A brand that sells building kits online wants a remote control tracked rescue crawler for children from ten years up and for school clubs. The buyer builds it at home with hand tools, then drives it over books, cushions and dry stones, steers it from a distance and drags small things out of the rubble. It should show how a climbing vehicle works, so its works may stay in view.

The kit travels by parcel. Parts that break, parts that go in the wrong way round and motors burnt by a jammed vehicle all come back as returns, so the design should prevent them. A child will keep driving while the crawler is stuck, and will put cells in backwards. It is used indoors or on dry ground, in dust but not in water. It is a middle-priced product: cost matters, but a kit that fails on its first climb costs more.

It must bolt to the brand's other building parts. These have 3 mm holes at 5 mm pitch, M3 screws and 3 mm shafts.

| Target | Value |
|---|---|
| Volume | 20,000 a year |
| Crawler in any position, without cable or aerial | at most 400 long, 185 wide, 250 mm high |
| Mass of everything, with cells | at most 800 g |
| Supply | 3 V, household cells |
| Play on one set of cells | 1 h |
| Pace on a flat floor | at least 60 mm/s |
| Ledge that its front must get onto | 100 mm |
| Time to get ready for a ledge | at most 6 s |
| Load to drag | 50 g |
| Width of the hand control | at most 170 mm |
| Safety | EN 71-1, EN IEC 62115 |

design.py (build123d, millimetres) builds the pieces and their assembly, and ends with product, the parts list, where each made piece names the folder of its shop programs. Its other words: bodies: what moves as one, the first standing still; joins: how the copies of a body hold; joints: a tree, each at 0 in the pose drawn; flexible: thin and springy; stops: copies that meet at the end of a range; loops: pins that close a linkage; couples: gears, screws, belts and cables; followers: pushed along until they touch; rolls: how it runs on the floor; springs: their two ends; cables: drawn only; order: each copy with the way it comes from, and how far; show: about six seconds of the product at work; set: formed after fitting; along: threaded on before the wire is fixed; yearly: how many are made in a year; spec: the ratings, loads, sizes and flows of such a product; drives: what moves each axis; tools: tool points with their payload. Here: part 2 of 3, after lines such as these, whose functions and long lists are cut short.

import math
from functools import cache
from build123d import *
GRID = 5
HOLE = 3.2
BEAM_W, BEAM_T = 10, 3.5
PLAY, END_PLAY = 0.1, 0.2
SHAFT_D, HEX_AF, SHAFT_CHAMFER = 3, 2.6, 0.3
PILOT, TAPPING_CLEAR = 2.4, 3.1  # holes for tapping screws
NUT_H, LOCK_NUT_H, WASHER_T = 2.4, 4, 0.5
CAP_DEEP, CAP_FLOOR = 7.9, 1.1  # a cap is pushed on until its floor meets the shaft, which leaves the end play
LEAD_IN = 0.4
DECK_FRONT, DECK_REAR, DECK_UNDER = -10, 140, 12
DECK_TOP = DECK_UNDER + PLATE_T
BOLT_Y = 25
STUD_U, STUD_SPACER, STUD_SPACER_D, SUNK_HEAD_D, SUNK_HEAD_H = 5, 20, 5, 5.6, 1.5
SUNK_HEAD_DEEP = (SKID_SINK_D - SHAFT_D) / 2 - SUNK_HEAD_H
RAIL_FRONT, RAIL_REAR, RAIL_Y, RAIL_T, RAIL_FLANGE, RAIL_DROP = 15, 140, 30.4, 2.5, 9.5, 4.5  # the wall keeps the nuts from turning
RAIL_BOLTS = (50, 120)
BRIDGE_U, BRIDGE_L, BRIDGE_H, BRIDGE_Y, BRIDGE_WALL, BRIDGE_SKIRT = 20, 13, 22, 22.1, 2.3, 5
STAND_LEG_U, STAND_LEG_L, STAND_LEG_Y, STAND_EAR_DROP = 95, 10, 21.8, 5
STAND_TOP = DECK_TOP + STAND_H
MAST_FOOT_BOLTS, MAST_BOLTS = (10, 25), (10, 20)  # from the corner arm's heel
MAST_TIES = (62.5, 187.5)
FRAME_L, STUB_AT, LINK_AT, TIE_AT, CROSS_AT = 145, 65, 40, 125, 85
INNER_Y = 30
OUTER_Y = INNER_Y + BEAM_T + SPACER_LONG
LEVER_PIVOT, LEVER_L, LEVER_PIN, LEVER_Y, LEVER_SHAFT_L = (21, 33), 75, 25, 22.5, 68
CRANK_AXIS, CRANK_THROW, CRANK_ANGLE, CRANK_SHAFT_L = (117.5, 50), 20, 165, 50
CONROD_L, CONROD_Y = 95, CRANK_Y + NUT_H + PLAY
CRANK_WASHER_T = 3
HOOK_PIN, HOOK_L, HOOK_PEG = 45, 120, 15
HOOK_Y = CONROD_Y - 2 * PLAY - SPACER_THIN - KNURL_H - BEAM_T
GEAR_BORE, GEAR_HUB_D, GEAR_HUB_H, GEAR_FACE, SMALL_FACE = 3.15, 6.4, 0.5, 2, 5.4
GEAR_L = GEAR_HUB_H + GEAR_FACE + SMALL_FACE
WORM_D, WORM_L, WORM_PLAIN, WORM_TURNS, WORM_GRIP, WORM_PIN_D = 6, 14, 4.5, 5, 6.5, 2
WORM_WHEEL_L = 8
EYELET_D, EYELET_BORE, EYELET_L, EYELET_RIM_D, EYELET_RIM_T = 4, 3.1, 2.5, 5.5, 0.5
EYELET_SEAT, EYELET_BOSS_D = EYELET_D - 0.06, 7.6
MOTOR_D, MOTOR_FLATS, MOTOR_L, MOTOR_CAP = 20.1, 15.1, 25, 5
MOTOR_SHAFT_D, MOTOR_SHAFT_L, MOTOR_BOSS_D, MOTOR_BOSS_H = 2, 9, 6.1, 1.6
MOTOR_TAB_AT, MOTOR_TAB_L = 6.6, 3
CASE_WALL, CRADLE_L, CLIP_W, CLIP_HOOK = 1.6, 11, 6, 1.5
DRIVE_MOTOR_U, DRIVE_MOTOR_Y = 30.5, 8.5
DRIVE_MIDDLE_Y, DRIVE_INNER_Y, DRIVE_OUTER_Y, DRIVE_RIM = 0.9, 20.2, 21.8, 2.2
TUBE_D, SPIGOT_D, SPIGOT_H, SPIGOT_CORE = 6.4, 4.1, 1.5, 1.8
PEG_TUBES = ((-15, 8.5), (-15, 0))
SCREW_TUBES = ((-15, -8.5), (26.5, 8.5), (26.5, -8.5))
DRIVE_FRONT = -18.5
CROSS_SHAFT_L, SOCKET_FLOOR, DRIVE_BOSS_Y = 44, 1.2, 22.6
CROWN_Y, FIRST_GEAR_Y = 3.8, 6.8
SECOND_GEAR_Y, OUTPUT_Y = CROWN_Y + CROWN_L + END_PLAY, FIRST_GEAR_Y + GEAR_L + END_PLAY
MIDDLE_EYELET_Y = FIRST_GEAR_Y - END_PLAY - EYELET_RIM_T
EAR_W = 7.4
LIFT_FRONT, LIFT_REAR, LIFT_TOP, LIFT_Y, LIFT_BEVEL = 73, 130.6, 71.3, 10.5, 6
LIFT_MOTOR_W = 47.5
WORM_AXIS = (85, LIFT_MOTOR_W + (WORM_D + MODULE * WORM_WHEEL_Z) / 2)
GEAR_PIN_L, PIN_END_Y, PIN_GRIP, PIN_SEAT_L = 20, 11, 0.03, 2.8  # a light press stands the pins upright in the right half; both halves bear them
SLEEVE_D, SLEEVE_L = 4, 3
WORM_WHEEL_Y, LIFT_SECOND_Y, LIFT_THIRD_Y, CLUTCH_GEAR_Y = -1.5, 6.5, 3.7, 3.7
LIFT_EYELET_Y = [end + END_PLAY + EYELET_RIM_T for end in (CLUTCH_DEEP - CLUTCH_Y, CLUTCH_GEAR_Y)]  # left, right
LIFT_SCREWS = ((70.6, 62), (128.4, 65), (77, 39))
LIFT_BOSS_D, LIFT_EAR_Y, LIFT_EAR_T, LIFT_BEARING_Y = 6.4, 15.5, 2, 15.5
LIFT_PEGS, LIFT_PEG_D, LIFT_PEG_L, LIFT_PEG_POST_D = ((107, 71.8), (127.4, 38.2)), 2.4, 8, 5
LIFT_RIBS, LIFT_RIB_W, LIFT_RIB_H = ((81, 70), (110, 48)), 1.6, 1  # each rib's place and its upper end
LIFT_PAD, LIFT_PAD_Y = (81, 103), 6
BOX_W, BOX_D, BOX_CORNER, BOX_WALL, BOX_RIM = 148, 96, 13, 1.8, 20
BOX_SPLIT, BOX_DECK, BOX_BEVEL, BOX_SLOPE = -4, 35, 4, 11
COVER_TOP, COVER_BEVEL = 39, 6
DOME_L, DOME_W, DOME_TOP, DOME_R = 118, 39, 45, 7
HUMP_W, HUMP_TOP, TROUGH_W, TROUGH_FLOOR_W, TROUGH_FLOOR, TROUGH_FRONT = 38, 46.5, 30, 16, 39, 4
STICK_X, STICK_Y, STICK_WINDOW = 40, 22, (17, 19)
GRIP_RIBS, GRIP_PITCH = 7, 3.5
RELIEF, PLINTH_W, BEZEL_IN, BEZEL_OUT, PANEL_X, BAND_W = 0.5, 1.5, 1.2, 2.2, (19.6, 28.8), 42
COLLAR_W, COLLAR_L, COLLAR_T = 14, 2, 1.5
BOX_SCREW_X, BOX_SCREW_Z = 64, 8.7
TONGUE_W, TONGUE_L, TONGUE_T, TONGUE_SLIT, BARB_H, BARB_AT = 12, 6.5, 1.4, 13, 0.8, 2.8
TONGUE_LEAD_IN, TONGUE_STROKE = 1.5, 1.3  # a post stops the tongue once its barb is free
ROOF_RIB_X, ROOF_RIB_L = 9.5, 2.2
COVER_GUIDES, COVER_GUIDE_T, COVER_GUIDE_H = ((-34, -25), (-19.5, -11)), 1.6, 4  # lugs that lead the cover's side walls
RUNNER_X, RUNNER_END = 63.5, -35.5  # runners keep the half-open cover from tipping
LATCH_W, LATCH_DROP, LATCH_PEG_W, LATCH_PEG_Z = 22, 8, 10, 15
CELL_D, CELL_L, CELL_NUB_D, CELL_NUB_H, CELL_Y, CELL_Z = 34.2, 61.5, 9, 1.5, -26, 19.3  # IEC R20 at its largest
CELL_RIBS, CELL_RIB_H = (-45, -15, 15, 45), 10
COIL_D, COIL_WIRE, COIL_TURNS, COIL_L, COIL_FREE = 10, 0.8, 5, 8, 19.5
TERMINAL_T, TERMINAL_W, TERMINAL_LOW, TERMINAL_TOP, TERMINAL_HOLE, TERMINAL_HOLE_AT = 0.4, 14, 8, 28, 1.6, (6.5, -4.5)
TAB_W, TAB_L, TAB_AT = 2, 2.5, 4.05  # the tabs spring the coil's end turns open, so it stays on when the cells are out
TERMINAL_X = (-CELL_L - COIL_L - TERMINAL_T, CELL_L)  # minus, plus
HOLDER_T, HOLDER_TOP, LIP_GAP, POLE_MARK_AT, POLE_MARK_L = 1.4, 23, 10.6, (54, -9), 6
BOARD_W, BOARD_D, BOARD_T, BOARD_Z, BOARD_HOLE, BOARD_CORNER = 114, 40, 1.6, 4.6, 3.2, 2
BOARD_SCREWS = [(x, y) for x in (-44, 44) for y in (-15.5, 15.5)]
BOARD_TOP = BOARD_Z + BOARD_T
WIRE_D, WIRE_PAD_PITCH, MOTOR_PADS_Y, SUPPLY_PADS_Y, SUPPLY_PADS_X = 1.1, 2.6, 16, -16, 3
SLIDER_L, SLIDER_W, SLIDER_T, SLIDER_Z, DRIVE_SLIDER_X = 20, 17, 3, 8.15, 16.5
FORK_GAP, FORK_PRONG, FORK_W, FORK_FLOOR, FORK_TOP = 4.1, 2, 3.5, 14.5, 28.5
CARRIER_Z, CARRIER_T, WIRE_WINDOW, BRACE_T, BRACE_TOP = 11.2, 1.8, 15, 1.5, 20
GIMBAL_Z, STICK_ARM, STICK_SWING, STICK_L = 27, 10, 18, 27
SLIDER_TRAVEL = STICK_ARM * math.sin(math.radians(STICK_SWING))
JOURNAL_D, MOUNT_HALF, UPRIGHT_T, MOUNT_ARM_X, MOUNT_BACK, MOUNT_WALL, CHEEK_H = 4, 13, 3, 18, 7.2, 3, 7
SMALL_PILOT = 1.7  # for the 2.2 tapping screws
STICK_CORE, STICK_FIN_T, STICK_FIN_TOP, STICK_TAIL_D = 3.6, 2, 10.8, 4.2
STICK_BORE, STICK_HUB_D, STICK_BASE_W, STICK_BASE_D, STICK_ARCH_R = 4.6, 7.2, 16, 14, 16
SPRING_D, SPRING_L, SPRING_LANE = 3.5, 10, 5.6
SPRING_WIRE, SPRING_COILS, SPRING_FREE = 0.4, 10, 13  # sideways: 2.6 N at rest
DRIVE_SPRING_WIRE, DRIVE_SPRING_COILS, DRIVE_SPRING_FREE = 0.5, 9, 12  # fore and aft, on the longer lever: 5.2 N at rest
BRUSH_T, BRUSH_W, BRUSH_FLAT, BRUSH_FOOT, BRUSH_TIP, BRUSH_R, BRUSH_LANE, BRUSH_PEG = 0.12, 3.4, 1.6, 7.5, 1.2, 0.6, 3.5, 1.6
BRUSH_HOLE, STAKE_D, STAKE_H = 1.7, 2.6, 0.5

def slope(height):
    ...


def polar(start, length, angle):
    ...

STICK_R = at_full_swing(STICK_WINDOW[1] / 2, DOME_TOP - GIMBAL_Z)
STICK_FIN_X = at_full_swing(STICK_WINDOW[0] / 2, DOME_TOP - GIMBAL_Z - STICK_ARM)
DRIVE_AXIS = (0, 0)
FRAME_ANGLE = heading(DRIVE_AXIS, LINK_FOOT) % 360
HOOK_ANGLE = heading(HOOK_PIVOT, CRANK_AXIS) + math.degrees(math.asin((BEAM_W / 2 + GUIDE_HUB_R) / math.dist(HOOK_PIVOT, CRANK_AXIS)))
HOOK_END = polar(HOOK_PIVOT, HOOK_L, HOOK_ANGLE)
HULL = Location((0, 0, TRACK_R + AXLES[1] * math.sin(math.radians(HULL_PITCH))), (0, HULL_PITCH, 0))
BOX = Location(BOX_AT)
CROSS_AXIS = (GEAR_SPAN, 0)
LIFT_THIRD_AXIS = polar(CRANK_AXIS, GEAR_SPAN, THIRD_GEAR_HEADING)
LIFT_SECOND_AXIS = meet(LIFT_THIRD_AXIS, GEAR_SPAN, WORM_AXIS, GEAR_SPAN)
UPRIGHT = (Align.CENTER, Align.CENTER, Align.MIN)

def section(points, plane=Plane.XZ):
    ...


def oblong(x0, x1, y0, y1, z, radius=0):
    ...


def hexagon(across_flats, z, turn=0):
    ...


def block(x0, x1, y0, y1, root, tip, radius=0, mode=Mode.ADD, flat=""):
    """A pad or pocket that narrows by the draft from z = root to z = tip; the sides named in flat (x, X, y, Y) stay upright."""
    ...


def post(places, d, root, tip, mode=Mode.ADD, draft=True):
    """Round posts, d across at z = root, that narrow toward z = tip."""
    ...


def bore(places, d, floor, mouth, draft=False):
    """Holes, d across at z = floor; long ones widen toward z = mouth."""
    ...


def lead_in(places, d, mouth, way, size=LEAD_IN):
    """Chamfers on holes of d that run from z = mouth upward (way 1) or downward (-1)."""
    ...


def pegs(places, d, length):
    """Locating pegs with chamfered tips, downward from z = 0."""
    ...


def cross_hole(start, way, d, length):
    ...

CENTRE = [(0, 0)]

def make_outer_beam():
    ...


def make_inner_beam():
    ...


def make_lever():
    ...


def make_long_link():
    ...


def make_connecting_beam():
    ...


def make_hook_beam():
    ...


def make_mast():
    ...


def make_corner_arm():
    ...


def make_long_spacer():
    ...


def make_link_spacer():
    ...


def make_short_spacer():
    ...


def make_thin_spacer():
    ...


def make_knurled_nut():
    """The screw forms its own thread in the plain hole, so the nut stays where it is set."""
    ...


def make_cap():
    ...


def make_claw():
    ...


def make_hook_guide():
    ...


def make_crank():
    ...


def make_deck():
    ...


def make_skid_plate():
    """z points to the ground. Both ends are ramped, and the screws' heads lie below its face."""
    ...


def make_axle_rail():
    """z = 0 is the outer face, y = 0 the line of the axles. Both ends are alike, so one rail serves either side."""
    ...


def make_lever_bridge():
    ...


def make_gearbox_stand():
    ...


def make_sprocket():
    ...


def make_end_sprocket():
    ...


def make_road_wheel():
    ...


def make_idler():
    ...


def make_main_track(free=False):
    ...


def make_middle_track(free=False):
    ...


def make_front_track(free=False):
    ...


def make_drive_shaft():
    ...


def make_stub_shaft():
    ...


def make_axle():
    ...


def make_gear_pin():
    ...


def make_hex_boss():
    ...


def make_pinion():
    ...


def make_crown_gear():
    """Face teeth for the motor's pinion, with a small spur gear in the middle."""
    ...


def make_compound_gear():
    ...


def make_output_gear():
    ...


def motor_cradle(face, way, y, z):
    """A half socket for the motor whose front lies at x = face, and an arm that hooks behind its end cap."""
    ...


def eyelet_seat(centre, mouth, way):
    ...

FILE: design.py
def make_drive_case_middle():
    top, wall = DECK_UNDER - PLAY, DRIVE_MOTOR_U - CASE_WALL
    rear, seat = DRIVE_MOTOR_U + CRADLE_L, MIDDLE_EYELET_Y
    with BuildPart() as part:
        block(DRIVE_FRONT, DRIVE_MOTOR_U, -top, top, 0, DRIVE_MIDDLE_Y, TUBE_D / 2)
        block(wall, rear, -top, top, 0, DRIVE_MOTOR_Y)
        block(DRIVE_MOTOR_U - slope(DRIVE_MOTOR_Y), rear + 1, -MOTOR_D / 2 - 0.1, MOTOR_D / 2 + 0.1, DRIVE_MOTOR_Y, DRIVE_MIDDLE_Y, mode=Mode.SUBTRACT)
        post(PEG_TUBES + SCREW_TUBES, TUBE_D, 0, DRIVE_MOTOR_Y)
        post(PEG_TUBES, SPIGOT_D, DRIVE_MOTOR_Y, DRIVE_MOTOR_Y + SPIGOT_H, draft=False)
        post([DRIVE_AXIS], EYELET_D + 2.1, 0, seat)
        post([CROSS_AXIS], GEAR_HUB_D, 0, CROWN_Y - PLAY)
        bore(SCREW_TUBES, PILOT - 0.1, 0, DRIVE_MOTOR_Y, draft=True)
        bore(PEG_TUBES, SPIGOT_CORE, 0, DRIVE_MOTOR_Y + SPIGOT_H, draft=True)
        eyelet_seat(DRIVE_AXIS, seat, -1)
        bore([DRIVE_AXIS], HOLE + 0.2, 0, seat, draft=True)
        bore([CROSS_AXIS], GEAR_BORE - 0.1, 0, CROWN_Y, draft=True)
        cross_hole((DRIVE_MOTOR_U, 0, DRIVE_MOTOR_Y), (-1, 0, 0), MOTOR_BOSS_D + 0.1, CASE_WALL + 0.1)
        mirror(about=Plane.XY)
    return part.part


def drive_case_body():
    top = DECK_UNDER - PLAY
    with BuildPart() as body:
        block(DRIVE_FRONT, DRIVE_MOTOR_U, -top, top, DRIVE_MOTOR_Y, DRIVE_OUTER_Y)
        fillet(body.edges().filter_by(lambda edge: edge.bounding_box().size.Z > 1).group_by(Axis.X)[0], TUBE_D / 2)
    return body.part


def drive_case_side(right):
    top, ear_low, rim = DECK_UNDER - PLAY, STUD_SPACER - DECK_UNDER, DRIVE_INNER_Y - DRIVE_RIM
    wall, thrust, socket = DRIVE_MOTOR_U - CASE_WALL, SECOND_GEAR_Y + GEAR_L + END_PLAY, CROSS_SHAFT_L / 2 + END_PLAY
    with BuildPart() as part:
        add(drive_case_body())
        block(DRIVE_FRONT - 1, wall, -top - 1, top + 1, DRIVE_MOTOR_Y, rim, mode=Mode.SUBTRACT)
        block(DRIVE_FRONT - 1, wall - slope(rim - DRIVE_MOTOR_Y), CASE_WALL - top, top - CASE_WALL, rim, DRIVE_INNER_Y, mode=Mode.SUBTRACT)
        block(-GRID, GRID, -top - 1, top + 1, rim, thrust, mode=Mode.SUBTRACT)  # the rim is notched for the output gear
        post(PEG_TUBES + SCREW_TUBES, TUBE_D, DRIVE_INNER_Y, DRIVE_MOTOR_Y)
        with Locations(*[(u, w, DRIVE_OUTER_Y) for u, w in PEG_TUBES]):
            Cone(TUBE_D / 2, TUBE_D / 2 - 1.2, 1.2, align=UPRIGHT)
        post([CROSS_AXIS], GEAR_HUB_D, thrust, socket + SOCKET_FLOOR, draft=False)
        with Locations((*DRIVE_AXIS, DRIVE_OUTER_Y)):
            Cone(EYELET_BOSS_D / 2 + 0.3, EYELET_BOSS_D / 2 - 0.5, DRIVE_BOSS_Y - DRIVE_OUTER_Y, align=UPRIGHT)
        motor_cradle(DRIVE_MOTOR_U, 1, 0, DRIVE_MOTOR_Y)
        with BuildSketch(Plane.XZ.offset(-DECK_UNDER)):  # the ear that is bolted under the deck
            with Locations((STUD_U, BOLT_Y)):
                Circle(EAR_W / 2)
                Polygon((-EAR_W / 2, 0), (-EAR_W / 2 - 1.5, DRIVE_OUTER_Y - BOLT_Y), (EAR_W / 2 + 1.5, DRIVE_OUTER_Y - BOLT_Y), (EAR_W / 2, 0), align=None)
            with Locations((STUD_U, DRIVE_OUTER_Y)):
                Rectangle(2 * EAR_W, EAR_W, align=(Align.CENTER, Align.MAX), mode=Mode.SUBTRACT)
            with Locations((STUD_U, BOLT_Y)):
                Circle(HOLE / 2, mode=Mode.SUBTRACT)
        extrude(amount=DECK_UNDER - ear_low)
        bore(SCREW_TUBES, TAPPING_CLEAR, DRIVE_OUTER_Y, DRIVE_MOTOR_Y, draft=True)
        bore(PEG_TUBES, TAPPING_CLEAR, DRIVE_OUTER_Y - 0.5, DRIVE_MOTOR_Y, draft=True)
        bore(PEG_TUBES, SPIGOT_D + 0.1, DRIVE_MOTOR_Y + SPIGOT_H + 0.2, DRIVE_MOTOR_Y)
        eyelet_seat(DRIVE_AXIS, DRIVE_INNER_Y, 1)
        bore([CROSS_AXIS], GEAR_BORE - 0.05, socket, thrust)
        lead_in([CROSS_AXIS], GEAR_BORE - 0.05, thrust, 1, 0.3)
        if right:
            mirror(about=Plane.XZ, mode=Mode.REPLACE)
    return part.part


def make_drive_case_left():
    return drive_case_side(False)


def make_drive_case_right():
    return drive_case_side(True)


def lift_case_body(wall):
    """The outer shape of a half, or the room inside a wall of this thickness; the outer bottom has no draft."""
    depth, levels = LIFT_Y - wall, []
    for z in (0, depth):
        inset = wall + slope(z)
        front, rear, low, top, cut = LIFT_FRONT + inset, LIFT_REAR - inset, STAND_TOP + (inset if wall else 0), LIFT_TOP - inset, LIFT_BEVEL - 0.55 * inset
        with BuildSketch(Plane.XY.offset(z)) as level:
            Polygon((front, low), (rear, low), (rear, top), (front + cut, top), (front, top - cut), align=None)
            fillet(level.vertices(), 2.6 - wall)
        levels.append(level.sketch)
    with BuildPart() as body:
        loft(levels, ruled=True)
    return body.part


def lift_case(right):
    """The gears lie staggered, so each half has its own heights of boss."""
    inner = LIFT_Y - CASE_WALL
    if right:
        tips = (WORM_WHEEL_Y + WORM_WHEEL_L, LIFT_SECOND_Y, LIFT_THIRD_Y + SLEEVE_L)
    else:
        tips = (-WORM_WHEEL_Y, GEAR_L - LIFT_SECOND_Y, GEAR_L - LIFT_THIRD_Y)
    pins = zip((WORM_AXIS, LIFT_SECOND_AXIS, LIFT_THIRD_AXIS), (WORM_PIN_D, SHAFT_D, SHAFT_D), (2.8, 2.3, 2.1), [tip + END_PLAY for tip in tips])
    seat = LIFT_EYELET_Y[right]
    with BuildPart() as ear:  # screwed to the stand
        with BuildSketch(Plane.XZ.offset(-STAND_TOP)):
            with Locations((STAND_LEG_U, LIFT_EAR_Y)):
                Circle(EAR_W / 2 - 0.5)
                Polygon((0.5 - EAR_W / 2, 0), (-EAR_W / 2 - 1, LIFT_Y - LIFT_EAR_Y), (EAR_W / 2 + 1, LIFT_Y - LIFT_EAR_Y), (EAR_W / 2 - 0.5, 0), align=None)
                Circle(TAPPING_CLEAR / 2, mode=Mode.SUBTRACT)
        extrude(amount=-LIFT_EAR_T)
        block(LIFT_FRONT, LIFT_REAR, STAND_TOP, STAND_TOP + LIFT_EAR_T, LIFT_Y, LIFT_EAR_Y + EAR_W, mode=Mode.INTERSECT, flat="y")
    with BuildPart() as part:
        add(lift_case_body(0))
        post(LIFT_SCREWS, LIFT_BOSS_D, 0, LIFT_Y)
        post(LIFT_PEGS, LIFT_PEG_POST_D, 0, LIFT_Y)
        block(*LIFT_PAD, LIFT_TOP - 1, LIFT_TOP + LIFT_RIB_H, 0, LIFT_PAD_Y)
        for u, end in LIFT_RIBS:
            block(u - LIFT_RIB_W / 2, u + LIFT_RIB_W / 2, STAND_TOP + 0.5, end, LIFT_Y, LIFT_Y + LIFT_RIB_H)
        add(lift_case_body(CASE_WALL), mode=Mode.SUBTRACT)
        post(LIFT_SCREWS, LIFT_BOSS_D - 0.3, inner, 0)
        post(LIFT_PEGS, LIFT_PEG_POST_D - 0.3, inner, 0)
        post([CRANK_AXIS], EYELET_D + 2.8, inner, seat)
        post([CRANK_AXIS], EYELET_BOSS_D, LIFT_Y, LIFT_BEARING_Y)  # carries the crank shaft close to the crank
        motor_cradle(LIFT_FRONT, -1, LIFT_MOTOR_W, 0)
        add(ear.part)
        for centre, d, boss, tip in pins:
            post([centre], d + boss, inner, tip)
            post([centre], d + 2.6, LIFT_Y, PIN_END_Y + SOCKET_FLOOR)
            if right:
                bore([centre], d - PIN_GRIP, PIN_END_Y, tip)
                bore([centre], d + 0.05, PIN_END_Y - PIN_SEAT_L, tip, draft=True)
            else:
                bore([centre], d + 0.05, GEAR_PIN_L - PIN_END_Y + END_PLAY, tip, draft=True)
                bore([centre], d, LIFT_Y, PIN_END_Y + SOCKET_FLOOR)
            lead_in([centre], d, tip, 1, LEAD_IN if right else LEAD_IN + 0.15)
        eyelet_seat(CRANK_AXIS, seat, 1)
        eyelet_seat(CRANK_AXIS, LIFT_BEARING_Y, -1)
        bore([CRANK_AXIS], HOLE + 0.2, seat, LIFT_BEARING_Y, draft=True)
        if right:
            bore(LIFT_SCREWS, PILOT - 0.1, inner + 0.3, 0, draft=True)
            bore(LIFT_PEGS, LIFT_PEG_D - 0.4, CASE_WALL, LIFT_Y, draft=True)
            pegs(LIFT_PEGS, LIFT_PEG_D, LIFT_PEG_L)  # they lead the left half on before it reaches the pins
            mirror(about=Plane.XZ, mode=Mode.REPLACE)
        else:
            bore(LIFT_SCREWS, TAPPING_CLEAR, LIFT_Y, 0, draft=True)
            post(LIFT_PEGS, LIFT_PEG_D + 0.1, 0, LIFT_PEG_L + 0.4, Mode.SUBTRACT)
            lead_in(LIFT_PEGS, LIFT_PEG_D + 0.1, 0, 1)
    return part.part


def make_lift_case_left():
    return lift_case(False)


def make_lift_case_right():
    return lift_case(True)


# Control box


def box_outline(z, y0, y1, side, front, back):
    """The box's plan between y0 and y1, drawn in by these amounts; the corners at its true ends are cut off."""
    x, low, high = BOX_W / 2 - side, y0 + front, y1 - back
    cut = lambda end: BOX_CORNER - side - end + math.sqrt(2) * min(side, end)
    points = [(x - cut(front), low), (x, low + cut(front))] if y0 == -BOX_D / 2 else [(x, low)]
    points += [(x, high - cut(back)), (x - cut(back), high)] if y1 == BOX_D / 2 else [(x, high)]
    return section(points + [(-a, b) for a, b in points[::-1]], Plane.XY.offset(z))


def tray_body(wall):
    """The lower shell's outer shape, or the room inside a wall of this thickness."""
    lean, ends = slope(BOX_RIM), (-BOX_D / 2, BOX_D / 2)
    levels = [(wall, BOX_BEVEL + lean + 0.4 * wall), (BOX_BEVEL + 0.4 * wall, lean + wall), (BOX_RIM, wall)]
    with BuildPart() as body:
        loft([box_outline(z, *ends, inset, inset, inset) for z, inset in levels], ruled=True)
    return body.part


def top_body(wall):
    """The upper shell's outer shape: deck, stick domes, and the hump with its trough."""
    lean, ends, shoulder = slope(BOX_DECK - BOX_RIM), (BOX_SPLIT, BOX_D / 2), BOX_DECK - 6
    with BuildPart() as dome:
        with BuildSketch(Plane.XY.offset(BOX_DECK - BOX_WALL - 1)):
            with Locations((0, STICK_Y)):
                SlotOverall(DOME_L - 2 * wall, DOME_W - 2 * wall)
        extrude(amount=DOME_TOP - wall - BOX_DECK + BOX_WALL + 1, taper=2)
        fillet(dome.faces().sort_by(Axis.Z)[-1].edges(), DOME_R - wall)
    with BuildPart() as body:
        loft([box_outline(BOX_RIM, *ends, wall, wall, wall), box_outline(shoulder - 0.6 * wall, *ends, wall + lean, wall + lean, wall + lean),
              box_outline(BOX_DECK - wall, *ends, BOX_SLOPE + 0.25 * wall, wall + 1.5 * lean, BOX_BEVEL + 0.6 * wall)], ruled=True)
        add(dome.part)
        half = HUMP_W / 2 - wall
        loft([oblong(-half, half, BOX_SPLIT + wall + 0.5, BOX_D / 2 - wall - 0.5, shoulder - 2), oblong(1 - half, half - 1, BOX_SPLIT + wall + 1, BOX_D / 2 - wall - 3, HUMP_TOP - wall)], ruled=True)
        floor, mouth = TROUGH_FLOOR_W / 2 + 0.4 * wall, TROUGH_W / 2 + 0.4 * wall
        loft([oblong(-floor, floor, TROUGH_FRONT + 7 - 0.4 * wall, BOX_D, TROUGH_FLOOR - wall), oblong(-mouth, mouth, TROUGH_FRONT - 0.4 * wall, BOX_D, HUMP_TOP - wall)], ruled=True, mode=Mode.SUBTRACT)
    return body.part


def cover_body(wall):
    """The battery cover's outer shape; it is open toward the upper shell."""
    lean, ends = slope(COVER_TOP - BOX_RIM), (-BOX_D / 2, BOX_SPLIT - 0.1)
    levels = [(BOX_RIM, wall), (COVER_TOP - COVER_BEVEL - 0.4 * wall, lean + wall), (COVER_TOP - wall, COVER_BEVEL + lean + 0.4 * wall)]
    with BuildPart() as body:
        loft([box_outline(z, *ends, inset, inset, 0) for z, inset in levels], ruled=True)
    return body.part


def grip_ribs(middle, root, tip):
    for side in (-1, 1):
        post([(side * (BOX_W / 2 - 0.4), middle + GRIP_PITCH * (k - (GRIP_RIBS - 1) / 2)) for k in range(GRIP_RIBS)], 2, root, tip)


BOX_SCREWS = [(-BOX_SCREW_X, STICK_Y), (BOX_SCREW_X, STICK_Y)]
UPRIGHT_X = [side * STICK_X + way * (MOUNT_HALF + PLAY - slope(GIMBAL_Z - CARRIER_Z - CARRIER_T) + UPRIGHT_T / 2) for side in (-1, 1) for way in (-1, 1)]
CABLE_SLOT = (6 * WIRE_D + 1, WIRE_D + 0.4)
CABLE_Z, CABLE_STOP_Y = BOX_RIM - CABLE_SLOT[1] / 2, BOX_D / 2 - BOX_WALL - 2.4


def terminal_holder(x, way):
    """Ribs round the terminal whose cell side lies at x; way points from the cells to it.

    At the plus end the two lips pass only a cell's nub, so a cell that is put in the wrong way round makes no contact.
    """
    floor, edge, back = BOX_WALL / 2, TERMINAL_W / 2 + 0.05, x + way * TERMINAL_T
    front, end = x - way * HOLDER_T, way * min(abs(x) + 6, BOX_W / 2 - BOX_WALL - COVER_GUIDE_T / 2)
    toward, away = "xX"[::way]
    block(back, end, CELL_Y - HOLDER_T / 2, CELL_Y + HOLDER_T / 2, floor, HOLDER_TOP, flat=toward)
    block(front, end, CELL_Y - HOLDER_T / 2, CELL_Y + HOLDER_T / 2, floor, TERMINAL_LOW)
    for side in (-1, 1):
        block(front, end, CELL_Y + side * edge, CELL_Y + side * (edge + HOLDER_T), floor, HOLDER_TOP)
        block(front, x - way * 0.05, CELL_Y + side * LIP_GAP / 2, CELL_Y + side * (edge + HOLDER_T), floor, HOLDER_TOP, flat=away)


def cover_guide(side, y0, y1):
    """A rib on the side wall that stands above the rim, bevelled to catch the cover."""
    wall, top = BOX_W / 2 - BOX_WALL, BOX_RIM + COVER_GUIDE_H
    inner, outer = side * (wall - COVER_GUIDE_T), side * (wall - END_PLAY)
    with BuildPart(mode=Mode.PRIVATE) as lug:
        block(inner, outer, y0, y1, BOX_WALL, top)
        extrude(section([(outer, top - 2.5), (outer, top), (outer - side, top)], Plane.XZ.offset(-y1)), y1 - y0, dir=(0, -1, 0), mode=Mode.SUBTRACT)
        block(outer - side * 0.5, side * (wall + BOX_WALL / 2), y0, y1, BOX_WALL, BOX_RIM)
    return lug.part


def make_lower_shell():
    with BuildPart() as room:
        add(tray_body(BOX_WALL / 2))
        block(-BOX_W / 2, BOX_W / 2, -BOX_D / 2, 0, BOX_RIM, COVER_TOP)
    with BuildPart() as fittings:
        block(-BOX_W / 2, BOX_W / 2, BOX_SPLIT - 0.2, BOX_SPLIT + 1.5, 0, BOX_RIM - 3)  # partition
        block(0.5 - TONGUE_W / 2, TONGUE_W / 2 - 0.5, BOX_SPLIT - 0.2, BOX_SPLIT + 1.5, 0, COVER_TOP - BOX_WALL - TONGUE_T - TONGUE_STROKE)
        for x in CELL_RIBS:
            block(x - 0.7, x + 0.7, CELL_Y - 14, CELL_Y + 14, 0, CELL_RIB_H)
        cross_hole((-CELL_L, CELL_Y, CELL_Z), (1, 0, 0), CELL_D, 2 * CELL_L)
        for side in (-1, 1):
            terminal_holder(TERMINAL_X[side > 0] + TERMINAL_T * (side < 0), side)
            for guide in COVER_GUIDES:
                add(cover_guide(side, *guide))
        post(BOX_SCREWS, 9.4, 0, CARRIER_Z)
        add(room.part, mode=Mode.INTERSECT)
    with BuildPart() as part:
        add(tray_body(0))
        block(-COLLAR_W / 2, COLLAR_W / 2, BOX_D / 2 - 1, BOX_D / 2 + COLLAR_L, BOX_RIM, BOX_RIM - CABLE_SLOT[1] - COLLAR_T, 0.5)
        add(tray_body(BOX_WALL), mode=Mode.SUBTRACT)
        add(fittings.part)
        for x in (-STICK_X, STICK_X):  # lugs that locate the upper shell
            block(x - 4, x + 4, BOX_D / 2 - BOX_WALL - 1.4, BOX_D / 2 - BOX_WALL / 2, BOX_BEVEL, BOX_RIM)
            block(x - 3.8, x + 3.8, BOX_D / 2 - BOX_WALL - 1.2, BOX_D / 2 - BOX_WALL - PLAY, BOX_RIM, BOX_RIM + 2)
        block(-LATCH_PEG_W / 2, LATCH_PEG_W / 2, -BOX_D / 2 - BOX_WALL, -BOX_D / 2 + 1, LATCH_PEG_Z, LATCH_PEG_Z + 2, flat="xXyY")
        chamfer(part.faces().sort_by(Axis.Y)[0].edges(), 0.6)
        with BuildSketch(Plane.XY.offset(BOX_WALL)):  # the cells' poles
            with Locations(*[(side * POLE_MARK_AT[0], CELL_Y + POLE_MARK_AT[1]) for side in (-1, 1)]):
                Rectangle(POLE_MARK_L, 1)
            with Locations((POLE_MARK_AT[0], CELL_Y + POLE_MARK_AT[1])):
                Rectangle(1, POLE_MARK_L)
        extrude(amount=RELIEF)
        bore(BOX_SCREWS, 6.2, BOX_SCREW_Z, 0, draft=True)
        bore(BOX_SCREWS, TAPPING_CLEAR, BOX_SCREW_Z, CARRIER_Z)
        block(-CABLE_SLOT[0] / 2, CABLE_SLOT[0] / 2, BOX_D / 2 - 3, BOX_D / 2 + COLLAR_L + 1, BOX_RIM, BOX_RIM - CABLE_SLOT[1], mode=Mode.SUBTRACT)
    return part.part


def stick_frame(x, grown, root, tip, mode=Mode.ADD):
    """The outline of a stick's window, grown all round."""
    half_x, half_y = (size / 2 + grown for size in STICK_WINDOW)
    block(x - half_x, x + half_x, STICK_Y - half_y, STICK_Y + half_y, root, tip, 1 + grown / 2, mode, "xXyY")


def make_upper_shell():
    tongue_top = COVER_TOP - BOX_WALL
    with BuildPart() as fittings:
        post(BOX_SCREWS, 6.4, BOX_DECK, CARRIER_Z + CARRIER_T)
        for side in (-1, 1):
            block(side * (BOX_SCREW_X + 2), side * BOX_W / 2, STICK_Y - 0.7, STICK_Y + 0.7, BOX_DECK, BOX_RIM + 1)
        for x in UPRIGHT_X:  # ribs that hold the stick mounts down
            block(x - 0.8, x + 0.8, STICK_Y - 2, STICK_Y + 2, HUMP_TOP, GIMBAL_Z + JOURNAL_D / 2 + PLAY)
        with BuildPart(mode=Mode.INTERSECT):
            add(top_body(BOX_WALL / 2))
            block(-BOX_W / 2, BOX_W / 2, 0, BOX_D / 2, BOX_RIM, 0)
    with BuildPart() as part:
        add(top_body(0))
        grip_ribs(STICK_Y - 6, BOX_RIM, BOX_RIM + 8)
        block(-COLLAR_W / 2, COLLAR_W / 2, BOX_D / 2 - 1, BOX_D / 2 + COLLAR_L, BOX_RIM, BOX_RIM + COLLAR_T, 0.5)
        with BuildSketch(Plane.XY.offset(BOX_DECK)):  # a plinth round the domes
            with Locations((0, STICK_Y)):
                SlotOverall(DOME_L + 2 * PLINTH_W, DOME_W + 2 * PLINTH_W)
        extrude(amount=RELIEF)
        for side in (-1, 1):  # a bezel round each window, and a sunk panel beside it
            stick_frame(side * STICK_X, BEZEL_OUT, DOME_TOP - BOX_WALL, DOME_TOP + RELIEF)
            stick_frame(side * STICK_X, BEZEL_IN, DOME_TOP + RELIEF, DOME_TOP, Mode.SUBTRACT)
            block(side * PANEL_X[0], side * PANEL_X[1], STICK_Y - STICK_WINDOW[1] / 2, STICK_Y + STICK_WINDOW[1] / 2, DOME_TOP, DOME_TOP - RELIEF, 0.5, Mode.SUBTRACT)
        add(top_body(BOX_WALL), mode=Mode.SUBTRACT)
        add(fittings.part)
        for x in (-ROOF_RIB_X, ROOF_RIB_X):  # they bear the cover's roof, so that only its tongue gives
            block(x - 0.9, x + 0.9, BOX_SPLIT - ROOF_RIB_L, BOX_SPLIT + 1.5, BOX_RIM, tongue_top - PLAY)
        post(BOX_SCREWS, PILOT, CARRIER_Z + CARRIER_T, BOX_DECK - 6, Mode.SUBTRACT)
        for x in (-STICK_X, STICK_X):
            stick_frame(x, 0, DOME_TOP - BOX_WALL - 1, DOME_TOP, Mode.SUBTRACT)
        block(-TONGUE_W / 2 - 0.35, TONGUE_W / 2 + 0.35, BOX_SPLIT - 1, BOX_SPLIT + 3.5, BOX_RIM, tongue_top + PLAY, mode=Mode.SUBTRACT)
    return part.part


def make_battery_cover():
    under, back = COVER_TOP - BOX_WALL, BOX_SPLIT - 0.1
    front, tip = -BOX_D / 2 - PLAY, back + TONGUE_L
    with BuildPart() as fittings:
        for side, x in zip((-1, 1), TERMINAL_X):
            block(x - side, side * BOX_W / 2, CELL_Y - 0.7, CELL_Y + 0.7, COVER_TOP, TERMINAL_TOP + 0.3)  # keeps the terminal down
            block(side * (RUNNER_X - 0.7), side * (RUNNER_X + 0.7), -BOX_D / 2, RUNNER_END, COVER_TOP, BOX_RIM)
        add(cover_body(BOX_WALL / 2), mode=Mode.INTERSECT)
    with BuildPart() as part:
        add(cover_body(0))
        grip_ribs(CELL_Y + 5, BOX_RIM, COVER_TOP - COVER_BEVEL - 1)
        block(-BAND_W / 2, BAND_W / 2, COVER_BEVEL + 0.5 - BOX_D / 2, back, COVER_TOP, COVER_TOP + RELIEF, flat="Y")  # a raised band carries the hump's lines on
        block(-TONGUE_W / 2 - 1.2, TONGUE_W / 2 + 1.2, back - TONGUE_SLIT, back + 1, COVER_TOP, COVER_TOP + RELIEF, mode=Mode.SUBTRACT, flat="xXyY")
        add(cover_body(BOX_WALL), mode=Mode.SUBTRACT)
        add(fittings.part)
        for x in CELL_RIBS:  # they keep the cells down
            block(x - 0.6, x + 0.6, CELL_Y - 10, CELL_Y + 10, under, CELL_Z + CELL_D / 2 + 0.3, flat="xXyY")
        block(-TONGUE_W / 2, TONGUE_W / 2, back - 3, tip, under, under - TONGUE_T, flat="xXyY")
        for side in (-1, 1):  # slits, so that a thumb can press the tongue down
            block(side * TONGUE_W / 2, side * (TONGUE_W / 2 + 1.2), back - TONGUE_SLIT, back + 1, under, COVER_TOP, mode=Mode.SUBTRACT, flat="xXyY")
        barb, crest = BOX_SPLIT + BARB_AT, under + BARB_H + PLAY
        extrude(section([(barb, under), (tip, under), (barb + 0.8, crest), (barb, crest)], Plane.YZ), TONGUE_W / 2, both=True)
        for side in (-1, 1):
            corner = side * TONGUE_W / 2
            extrude(section([(corner, tip), (corner - side * TONGUE_LEAD_IN, tip), (corner, tip - TONGUE_LEAD_IN)], Plane.XY.offset(under)), TONGUE_T, both=True, mode=Mode.SUBTRACT)
        # the front tab, whose eye slides over the lower shell's peg
        block(-LATCH_W / 2, LATCH_W / 2, front - BOX_WALL, front, BOX_RIM, BOX_RIM - LATCH_DROP, flat="y")
        block(-LATCH_W / 2, LATCH_W / 2, front - BOX_WALL, front + 1, BOX_RIM, BOX_RIM + 2, flat="y")
        block(-LATCH_PEG_W / 2 - PLAY, LATCH_PEG_W / 2 + PLAY, front - 3, front + 1, LATCH_PEG_Z - PLAY, LATCH_PEG_Z + 2 + PLAY, mode=Mode.SUBTRACT, flat="xXyY")
    return part.part


# Each slider's place on the board, and the way it runs: drive left, drive right, spare, lift
SLIDERS = [(-DRIVE_SLIDER_X, 0, -90), (DRIVE_SLIDER_X, 0, 90), (-STICK_X, 0, 180), (STICK_X, 0, 0)]

def make_switch_carrier():
    """Guides the sliders over the board and bears the stick mounts; its origin lies under the line of the sticks."""
    top, slot, guide = CARRIER_Z + CARRIER_T, FORK_GAP / 2 + FORK_PRONG + SLIDER_TRAVEL + PLAY, SLIDER_W / 2 + 0.15
    spring_top = SLIDER_Z + SLIDER_T + PLAY + SPRING_D / 2 + 0.15
    with BuildPart() as guides:
        for side in (-1, 1):
            block(-SLIDER_L / 2, SLIDER_L / 2, side * guide, side * (guide + 1.3), CARRIER_Z, BOARD_TOP)
        block(-SPRING_L / 2 - 1.3, SPRING_L / 2 + 1.3, SPRING_LANE - 3.2, SPRING_LANE + 3.2, top, spring_top + 1.1, flat="xXyY")
    with BuildPart() as openings:
        block(-slot, slot, -FORK_W / 2 - 0.3, FORK_W / 2 + 0.3, CARRIER_Z, top, flat="xXyY")
        block(-SPRING_L / 2, SPRING_L / 2, SPRING_LANE - SPRING_D / 2 - 0.15, SPRING_LANE + SPRING_D / 2 + 0.15, CARRIER_Z, spring_top, flat="xXyY")
    with BuildPart() as part:
        block(-BOARD_W / 2 - 1, BOARD_W / 2 + 1, -BOARD_D / 2, BOARD_D / 2, CARRIER_Z, top, 3)
        block(-BOX_SCREW_X - 4.5, BOX_SCREW_X + 4.5, -4.5, 4.5, CARRIER_Z, top, 4)
        post(BOARD_SCREWS, 6, CARRIER_Z, BOARD_TOP)
        for x in UPRIGHT_X:
            block(x - UPRIGHT_T / 2, x + UPRIGHT_T / 2, -4.5, 4.5, top, GIMBAL_Z + JOURNAL_D / 2)
            cross_hole((x - UPRIGHT_T, 0, GIMBAL_Z), (1, 0, 0), JOURNAL_D + 0.2, 2 * UPRIGHT_T)
            block(x - UPRIGHT_T, x + UPRIGHT_T, -JOURNAL_D / 2 - 0.1, JOURNAL_D / 2 + 0.1, GIMBAL_Z, GIMBAL_Z + JOURNAL_D, mode=Mode.SUBTRACT, flat="xXyY")
        for x in (-STICK_X, STICK_X):  # two walls brace each pair of uprights
            for side in (-1, 1):
                block(x - MOUNT_HALF - 1, x + MOUNT_HALF + 1, side * (FORK_W / 2 + 0.4), side * (FORK_W / 2 + 0.4 + BRACE_T), top, BRACE_TOP)
        with Locations(*[Location((x, y, 0), (0, 0, turn)) for x, y, turn in SLIDERS]):
            add(guides.part)
            add(openings.part, mode=Mode.SUBTRACT)
        bore(BOARD_SCREWS, PILOT - 0.1, top, BOARD_TOP, draft=True)
        bore([(-BOX_SCREW_X, 0), (BOX_SCREW_X, 0)], TAPPING_CLEAR, CARRIER_Z, top)
        for side in (-1, 1):  # the wires rise from the board here
            block(-WIRE_WINDOW / 2, WIRE_WINDOW / 2, side * (MOTOR_PADS_Y - 3), side * (BOARD_D / 2 + 1), CARRIER_Z, top, mode=Mode.SUBTRACT, flat="xXyY")
    return part.part


def slider_body(peg_length):
    top, fork = SLIDER_Z + SLIDER_T, FORK_GAP / 2 + FORK_PRONG
    with BuildPart() as part:
        block(-SLIDER_L / 2, SLIDER_L / 2, -SLIDER_W / 2, SLIDER_W / 2, SLIDER_Z, top, flat="xXyY")
        block(-fork, fork, -FORK_W / 2, FORK_W / 2, top, FORK_TOP)
        block(-FORK_GAP / 2 - slope(FORK_TOP - FORK_FLOOR), FORK_GAP / 2 + slope(FORK_TOP - FORK_FLOOR), -FORK_W, FORK_W, FORK_TOP, FORK_FLOOR, mode=Mode.SUBTRACT)
        block(-SPRING_L / 2, SPRING_L / 2, SPRING_LANE - SPRING_D / 2 - 0.15, SPRING_LANE + SPRING_D / 2 + 0.15, top, top + PLAY - SPRING_D / 2 - 0.05, mode=Mode.SUBTRACT, flat="xXyY")
        for side in (-1, 1):  # a runner, and a peg between two ribs for each brush
            block(-SLIDER_L / 2, SLIDER_L / 2, side * SLIDER_W / 2, side * (SLIDER_W / 2 - 1.2), SLIDER_Z, BOARD_TOP + PLAY, flat="xXyY")
            post([(0, side * BRUSH_LANE)], BRUSH_PEG, SLIDER_Z, SLIDER_Z - peg_length, draft=False)
            for way in (-1, 1):
                edge = side * BRUSH_LANE + way * (BRUSH_W / 2 + 0.05)
                block(-BRUSH_FLAT, BRUSH_FLAT, edge, edge + way, SLIDER_Z, SLIDER_Z - 0.8, flat="xXyY")
    return part.part


def make_slider():
    """Its pegs are heat-staked over the brushes."""
    body, under = slider_body(BRUSH_T), SLIDER_Z - BRUSH_T
    with BuildPart() as part:
        add(body)
        post([(0, -BRUSH_LANE), (0, BRUSH_LANE)], STAKE_D, under, under - STAKE_H, draft=False)
    return part.part


def mount_plate(z):
    with BuildSketch(Plane.XY.offset(z)) as sketch:
        half, edge = MOUNT_HALF - MOUNT_WALL, CHEEK_H / 2 - 0.2
        Polygon((-half, -edge), (half, -edge), (half, edge), (2.5, STICK_ARM + 2.4), (-2.5, STICK_ARM + 2.4), (-half, edge), align=None)
        with Locations((0, STICK_ARM)):
            Circle(3.5)
    return sketch.sketch


def make_stick_mount():
    """Rocks about x. Built as it lies in its mould: y is the box's up, z points from the back plate toward the stick."""
    back, journal_end, pin_end = -MOUNT_BACK - MOUNT_WALL, MOUNT_HALF + UPRIGHT_T + 1, STICK_X - DRIVE_SLIDER_X + FORK_W / 2 + 0.5
    with BuildPart() as part:
        extrude(mount_plate(back), MOUNT_WALL)
        for side in (-1, 1):
            outer, inner, lean, edge = side * MOUNT_HALF, side * (MOUNT_HALF - MOUNT_WALL), slope(back), CHEEK_H / 2
            loft([oblong(inner - side * lean, outer - side * lean, lean - edge, edge - lean, back), oblong(inner, outer, -edge, edge, 0)], ruled=True)
            block(inner, outer, -edge, edge, 0, 3)
        block(-MOUNT_ARM_X - MOUNT_WALL, -MOUNT_ARM_X, -STICK_ARM - 2.3, 2.3, -2.3, 2.3, flat="xXyY")
        for start, y, length in ((MOUNT_HALF - 1, 0, journal_end - MOUNT_HALF + 1), (-MOUNT_ARM_X, 0, MOUNT_ARM_X - MOUNT_HALF + 1), (-pin_end, -STICK_ARM, pin_end - MOUNT_ARM_X - MOUNT_WALL)):
            with Locations(Plane((start, y, 0), z_dir=(1, 0, 0))):
                Cylinder(JOURNAL_D / 2, length, align=UPRIGHT)
        post([(0, STICK_ARM)], STICK_BORE + 0.25, -MOUNT_BACK, MOUNT_BACK)
        bore([(0, STICK_ARM)], SMALL_PILOT - 0.1, -MOUNT_BACK + 1, MOUNT_BACK, draft=True)
    return part.part


def make_stick():
    """Rocks about z; the handle points along +y and the tail works the slider."""
    half, crest = STICK_BASE_D / 2, STICK_HUB_D / 2 + 0.2
    with BuildPart() as part:
        with BuildSketch():  # the arched shield that closes the window
            with Locations((0, crest - STICK_ARCH_R)):
                Circle(STICK_ARCH_R)
                Circle(STICK_ARCH_R - 1.4, mode=Mode.SUBTRACT)
            Rectangle(STICK_BASE_W, 3 * crest, mode=Mode.INTERSECT)
        extrude(amount=half, taper=0.5)
        post(CENTRE, STICK_HUB_D, 0, half)
        block(-1.3, 1.3, -STICK_ARM, 0, 0, 1.5, flat="xXyY")
        post([(0, -STICK_ARM)], STICK_TAIL_D, 0, 2.5, draft=False)
        block(-STICK_FIN_X, STICK_FIN_X, crest - 1.5, STICK_FIN_TOP, 0, STICK_FIN_T / 2, flat="xXyY")  # fins
        mirror(about=Plane.XY)
        revolve(section([(0, crest - 1), (STICK_R, crest - 1), (STICK_R, STICK_L - 8), (4, STICK_L - 4), (4, STICK_L - 1), (3, STICK_L), (0, STICK_L)], Plane.XY), Axis.Y)
        revolve(section([(0, crest + 1), (STICK_CORE / 2, crest + 1), (STICK_CORE / 2 + slope(STICK_L), STICK_L), (0, STICK_L)], Plane.XY), Axis.Y, mode=Mode.SUBTRACT)
        bore(CENTRE, STICK_BORE + 0.1, half, -half - 0.1, draft=True)
    return part.part


def bent_strip(points, thickness, radius, width):
    """A strip that is bent along this middle line in the xz plane, with this inside radius."""
    with BuildLine(Plane.XZ) as line:
        FilletPolyline(*points, radius=radius + thickness / 2)
    start = Plane((points[0][0], 0, points[0][1]), x_dir=(0, 1, 0), z_dir=(points[1][0] - points[0][0], 0, points[1][1] - points[0][1]))
    with BuildSketch(start) as strip:
        Rectangle(width, thickness)
    sweep(strip.sketch, line.line)


def brush_line():
    """The brush's middle line; z = 0 is the slider's underside."""
    low = BOARD_TOP - SLIDER_Z + BRUSH_T / 2 - 0.06
    half = [(BRUSH_FLAT, -BRUSH_T / 2), (BRUSH_FOOT, low), polar((BRUSH_FOOT, low), BRUSH_TIP, 25)]
    return [(-x, z) for x, z in half[::-1]] + half


def make_brush():
    with BuildPart() as part:
        bent_strip(brush_line(), BRUSH_T, BRUSH_R, BRUSH_W)
        bore(CENTRE, BRUSH_HOLE, -BRUSH_T, 0)
    return part.part


def make_terminal():
    """x points up from the cells' axis. At the minus end the coil is pressed over the two lanced tabs; at the plus end they point away from the cell."""
    with BuildPart() as part:
        extrude(oblong(TERMINAL_LOW - CELL_Z, TERMINAL_TOP - CELL_Z, -TERMINAL_W / 2, TERMINAL_W / 2, 0), TERMINAL_T)
        for side in (-1, 1):
            extrude(oblong(-TAB_W / 2, TAB_W / 2, side * (TAB_AT - TAB_L), side * TAB_AT, 0), TERMINAL_T, mode=Mode.SUBTRACT)
            extrude(oblong(-TAB_W / 2, TAB_W / 2, side * (TAB_AT - TERMINAL_T / 2), side * (TAB_AT + TERMINAL_T / 2), 0), TAB_L + TERMINAL_T / 2)
        bore([TERMINAL_HOLE_AT], TERMINAL_HOLE, 0, TERMINAL_T)
    return part.part


def make_switch_board():
    with BuildPart() as part:
        extrude(oblong(-BOARD_W / 2, BOARD_W / 2, -BOARD_D / 2, BOARD_D / 2, 0, BOARD_CORNER), BOARD_T)
        bore(BOARD_SCREWS, BOARD_HOLE, 0, BOARD_T)
    return part.part


def coil(d, wire, length):
    with BuildPart() as part:
        post(CENTRE, d, 0, length, draft=False)
        bore(CENTRE, d - 2 * wire, 0, length)
    return part.part


def make_centring_spring():
    return coil(SPRING_D, SPRING_WIRE, SPRING_L)


def make_drive_spring():
    return coil(SPRING_D, DRIVE_SPRING_WIRE, SPRING_L)


def make_cell_spring():
    return coil(COIL_D, COIL_WIRE, COIL_L)


# Bought parts


def cross_recess(d, top, deep):
    for long, wide in ((0.54 * d, 0.7), (0.7, 0.54 * d)):
        loft([oblong(-long / 2, long / 2, -wide / 2, wide / 2, top), oblong(-0.35, 0.35, -0.35, 0.35, top - deep)], ruled=True, mode=Mode.SUBTRACT)


def pan_head(d, high, shank):
    crown, rim = (0.29 * d, high), (d / 2, 0.45 * high)
    with BuildSketch(Plane.XZ) as outline:
        with BuildLine():
            Polyline(crown, (0, high), *shank, (d / 2, 0), rim)
            RadiusArc(rim, crown, -crown[0])
        make_face()
    revolve(outline.sketch, Axis.Z)
    cross_recess(d, high, 0.6 * high)


def make_screw(length):
    with BuildPart() as part:
        pan_head(5.6, 2.4, [(0, -length), (1.15, -length), (1.5, 0.36 - length), (1.5, 0)])
    return part.part


def make_sunk_screw(length):
    """DIN 965; z = 0 is the top of its head."""
    r, edge = SUNK_HEAD_D / 2, SUNK_HEAD_H - (SUNK_HEAD_D - SHAFT_D) / 2
    with BuildPart() as part:
        revolve(section([(0, 0), (0, -length), (1.15, -length), (1.5, 0.36 - length), (1.5, -SUNK_HEAD_H), (r, -edge), (r, 0)]), Axis.Z)
        cross_recess(SUNK_HEAD_D, 0, SUNK_HEAD_H)
    return part.part


def make_tapping_screw(length, d=2.9, head=(5.5, 2.4)):
    with BuildPart() as part:
        pan_head(*head, [(0, -length), (0.1 * d, -length), (d / 2, 0.8 * d - length), (d / 2, 0)])
    return part.part


def make_nut(lock=False):
    with BuildPart() as part:
        extrude(hexagon(5.5, 0), NUT_H)
        revolve(section([(0, 0), (2.75, 0), (3.2, 0.35), (3.2, NUT_H - 0.35), (2.75, NUT_H), (0, NUT_H)]), Axis.Z, mode=Mode.INTERSECT)
        if lock:
            revolve(section([(0, NUT_H), (2.6, NUT_H), (2.6, LOCK_NUT_H - 0.5), (2.2, LOCK_NUT_H), (0, LOCK_NUT_H)]), Axis.Z)
        bore(CENTRE, SHAFT_D, 0, LOCK_NUT_H)
    return part.part


def make_grub_screw():
    with BuildPart() as part:
        revolve(section([(0, 0), (0, -3), (1.15, -3), (1.5, -2.64), (1.5, 0)]), Axis.Z)
        extrude(hexagon(1.5, 0), -1.2, mode=Mode.SUBTRACT)
    return part.part


def make_ring(d, length, hole=HOLE):
    with BuildPart() as part:
        post(CENTRE, d, 0, length, draft=False)
        bore(CENTRE, hole, 0, length)
    return part.part


def make_eyelet():
    """z = 0 is the face of the rim that bears on the case; the tube points to +z."""
    with BuildPart() as part:
        revolve(section([(EYELET_BORE / 2, EYELET_L), (EYELET_BORE / 2, 0.3 - EYELET_RIM_T), (EYELET_BORE / 2 + 0.3, -EYELET_RIM_T), (EYELET_RIM_D / 2, -EYELET_RIM_T),
                         (EYELET_RIM_D / 2, 0), (EYELET_D / 2, 0), (EYELET_D / 2, EYELET_L - 0.3), (EYELET_D / 2 - 0.15, EYELET_L)]), Axis.Z)
    return part.part


def motor_section(smaller, z):
    with BuildSketch(Plane.XY.offset(z)) as sketch:
        Circle((MOTOR_D - smaller) / 2)
        Rectangle(MOTOR_D, MOTOR_FLATS - smaller, mode=Mode.INTERSECT)
    return sketch.sketch


def make_motor():
    with BuildPart() as part:
        extrude(motor_section(0, 0), MOTOR_CAP - MOTOR_L)
        fillet(part.faces().sort_by(Axis.Z)[-1].edges(), 0.9)
        post(CENTRE, MOTOR_BOSS_D, 0, MOTOR_BOSS_H, draft=False)
        bore(CENTRE, MOTOR_SHAFT_D + 0.04, MOTOR_CAP - MOTOR_L, MOTOR_BOSS_H)
    return part.part


def make_motor_end_cap():
    with BuildPart() as part:
        extrude(motor_section(0.2, MOTOR_CAP - MOTOR_L), -MOTOR_CAP)
        fillet(part.faces().sort_by(Axis.Z)[0].edges(), 0.3)
        post(CENTRE, 9, -MOTOR_L, -MOTOR_L - 1.5, draft=False)
        with Locations((-MOTOR_TAB_AT, 0, -MOTOR_L - MOTOR_TAB_L), (MOTOR_TAB_AT, 0, -MOTOR_L - MOTOR_TAB_L)):
            Box(0.4, 2, MOTOR_TAB_L, align=UPRIGHT)
        bore(CENTRE, MOTOR_SHAFT_D + 0.04, -MOTOR_L - 1.5, MOTOR_CAP - MOTOR_L)
    return part.part


def make_motor_shaft():
    with BuildPart() as part:
        post(CENTRE, MOTOR_SHAFT_D, -MOTOR_L - 2, MOTOR_SHAFT_L, draft=False)
        chamfer(part.edges().filter_by(GeomType.CIRCLE), 0.2)
    return part.part


def make_cell():
    """IEC R20, from its minus end along z."""
    with BuildPart() as part:
        post(CENTRE, CELL_D, 0, CELL_L - CELL_NUB_H, draft=False)
        fillet(part.edges().filter_by(GeomType.CIRCLE), 1)
        post(CENTRE, CELL_NUB_D, CELL_L - CELL_NUB_H, CELL_L, draft=False)
    return part.part


def make_cable_tie(deep, wide):
    """Drawn tight round a bundle that reaches this deep from x = 0."""
    with BuildPart() as part:
        extrude(oblong(-1, deep + 1, -wide / 2 - 1, wide / 2 + 1, 0, 1.2), 1.25, both=True)
        extrude(oblong(-1, 4, wide / 2, wide / 2 + 3.6, 0, 0.8), 2.35, both=True)
        extrude(oblong(0, deep, -wide / 2, wide / 2, 0), 3, both=True, mode=Mode.SUBTRACT)
    return part.part


# Places. Of each pair the left one (-y) comes first.

SIDES = (-1, 1)
REARWARD, ACROSS, UPWARD = Vector(1, 0, 0), Vector(0, 1, 0), Vector(0, 0, 1)


def in_plane(angle):
    u, w = polar((0, 0), 1, angle)
    return Vector(u, 0, w)


def on_hull(point, y, x_dir, z_dir):
    return HULL * Location(Plane((point[0], y, point[1]), x_dir=x_dir, z_dir=z_dir))


def outward(point, y, side, angle=0):
    return on_hull(point, side * y, in_plane(angle), side * ACROSS)


def inward(point, y, side, angle=0):
    return on_hull(point, side * y, in_plane(angle), -side * ACROSS)


def standing(u, y, w, way=1):
    return on_hull((u, w), y, REARWARD, way * UPWARD)


def on_frame(distance):
    return polar(DRIVE_AXIS, distance, FRAME_ANGLE)


def drive_motor_place(side):
    return on_hull((DRIVE_MOTOR_U, 0), side * DRIVE_MOTOR_Y, UPWARD, -REARWARD)


def slider_place(x, y, turn):
    return BOX * Location((x, STICK_Y + y, 0), (0, 0, turn))


def spring_place(*slider):
    return slider_place(*slider) * Location((-SPRING_L / 2, SPRING_LANE, SLIDER_Z + SLIDER_T + PLAY), (0, 90, 0))


def on_cell_axis(x):
    return BOX * Location(Plane((x, CELL_Y, CELL_Z), x_dir=(0, 0, 1), z_dir=(1, 0, 0)))


def mount_place(side):
    return BOX * Location(Plane((side * STICK_X, STICK_Y, GIMBAL_Z), x_dir=(side, 0, 0), z_dir=(0, -side, 0)))


FORWARD = in_plane(FRAME_ANGLE)
LIFT_MOTOR = on_hull((LIFT_FRONT, LIFT_MOTOR_W), 0, UPWARD, REARWARD)
MOTORS = [drive_motor_place(-1), drive_motor_place(1), LIFT_MOTOR]
HOOK_PEG_AT = polar(HOOK_END, -HOOK_PEG, HOOK_ANGLE)
OUTER_FACE, CONROD_FACE, HOOK_FACE, LEVER_FACE = OUTER_Y + BEAM_T, CONROD_Y + BEAM_T, HOOK_Y + BEAM_T, LEVER_Y + BEAM_T
LEVER_CAP_Y = LEVER_SHAFT_L / 2 - CAP_DEEP
HEX_SPIN = CRANK_ANGLE + 90
UNDER_RAIL = DECK_UNDER - RAIL_T

if __name__ == "__main__":
    screw, sunk_screw, sleeve = cache(make_screw), cache(make_sunk_screw), cache(lambda length: make_ring(SLEEVE_D, length, EYELET_BORE))
    tapping = cache(make_tapping_screw)
    nut, lock_nut, knurled_nut, eyelet, cap, hex_boss = make_nut(), make_nut(True), make_knurled_nut(), make_eyelet(), make_cap(), make_hex_boss()
    long_spacer, link_spacer, short_spacer, thin_spacer, corner_arm = make_long_spacer(), make_link_spacer(), make_short_spacer(), make_thin_spacer(), make_corner_arm()
    outer_beam, inner_beam, lever, long_link, connecting_beam, hook_beam = make_outer_beam(), make_inner_beam(), make_lever(), make_long_link(), make_connecting_beam(), make_hook_beam()
    sprocket_wheel, end_sprocket, road_wheel, idler, axle, rail = make_sprocket(), make_end_sprocket(), make_road_wheel(), make_idler(), make_axle(), make_axle_rail()
    main_track, middle_track, front_track, drive_shaft, stub_shaft = make_main_track(), make_middle_track(), make_front_track(), make_drive_shaft(), make_stub_shaft()
    motor, end_cap, motor_shaft, pinion, crown_gear = make_motor(), make_motor_end_cap(), make_motor_shaft(), make_pinion(), make_crown_gear()
    compound_gear, output_gear, gear_pin, crank, hook_guide, claw = make_compound_gear(), make_output_gear(), make_gear_pin(), make_crank(), make_hook_guide(), make_claw()
    slider, brush, mount, stick, terminal, cell = make_slider(), make_brush(), make_stick_mount(), make_stick(), make_terminal(), make_cell()
    drive_spring, centring_spring = make_drive_spring(), make_centring_spring()
    pillar, washer, crank_washer, grub_screw = make_ring(STUD_SPACER_D, STUD_SPACER), make_ring(7, WASHER_T), make_ring(6, CRANK_WASHER_T), make_grub_screw()
    stick_washer, cable_tie, stick_screw = make_ring(6, WASHER_T, 2.7), make_cable_tie(BEAM_T + WIRE_D + 0.1, BEAM_W), make_tapping_screw(6.5, 2.2, (4.2, 1.8))

    assembly = Compound(children=[
        standing(DECK_FRONT, 0, DECK_UNDER) * make_deck(),  # Deck-1
        standing(DECK_FRONT, 0, -DECK_UNDER, -1) * make_skid_plate(),  # Skid plate-1
        *[inward(((RAIL_FRONT + RAIL_REAR) / 2, 0), RAIL_Y, s, 90 - 90 * s) * rail for s in SIDES],  # Axle rail
        standing(BRIDGE_U, 0, DECK_TOP) * make_lever_bridge(),  # Lever bridge-1
        standing(0, 0, DECK_TOP) * make_gearbox_stand(),  # Gearbox stand-1
        *[standing(STUD_U, s * BOLT_Y, -DECK_UNDER) * pillar for s in SIDES],  # Skid pillar
        *[standing(STUD_U, s * BOLT_Y, SUNK_HEAD_DEEP - DECK_TOP, -1) * sunk_screw(35) for s in SIDES],  # Skid screw
        *[standing(STUD_U, s * BOLT_Y, DECK_TOP) * nut for s in SIDES],  # Skid nut
        *[standing(u, s * BOLT_Y, DECK_TOP) * screw(10) for s in SIDES for u in RAIL_BOLTS],  # Rail screw
        *[standing(u, s * BOLT_Y, UNDER_RAIL, -1) * nut for s in SIDES for u in RAIL_BOLTS],  # Rail nut
        *[standing(BRIDGE_U, s * BOLT_Y, DECK_UNDER, -1) * tapping(9.5) for s in SIDES],  # Bridge screw
        *[standing(STAND_LEG_U, s * BOLT_Y, UNDER_RAIL, -1) * tapping(12) for s in SIDES],  # Stand screw
        *[on_hull(on_frame(CROSS_AT), s * INNER_Y, -s * ACROSS, (-s * ACROSS).cross(FORWARD)) * corner_arm for s in SIDES],  # Corner arm
        on_hull((DECK_REAR, DECK_TOP), 0, -REARWARD, ACROSS) * corner_arm,  # Corner arm-3
        on_hull((DECK_REAR, DECK_TOP + GRID), 0, UPWARD, REARWARD) * make_mast(),  # Mast-1
        *[standing(DECK_REAR - d, 0, DECK_TOP + BEAM_T) * screw(10) for d in MAST_FOOT_BOLTS],  # Mast screw
        *[on_hull((DECK_REAR - BEAM_T, DECK_TOP + d), 0, ACROSS, -REARWARD) * screw(10) for d in MAST_BOLTS],  # Mast screw
        *[standing(DECK_REAR - d, 0, DECK_UNDER, -1) * nut for d in MAST_FOOT_BOLTS],  # Mast nut
        *[on_hull((DECK_REAR + BEAM_T, DECK_TOP + d), 0, ACROSS, REARWARD) * nut for d in MAST_BOLTS],  # Mast nut
        *[standing(DECK_REAR, 0, w) * cable_tie for w in MAST_TIES],  # Cable tie

        # drive gearbox
        outward(DRIVE_AXIS, 0, -1) * make_drive_case_middle(),  # Drive case middle-1
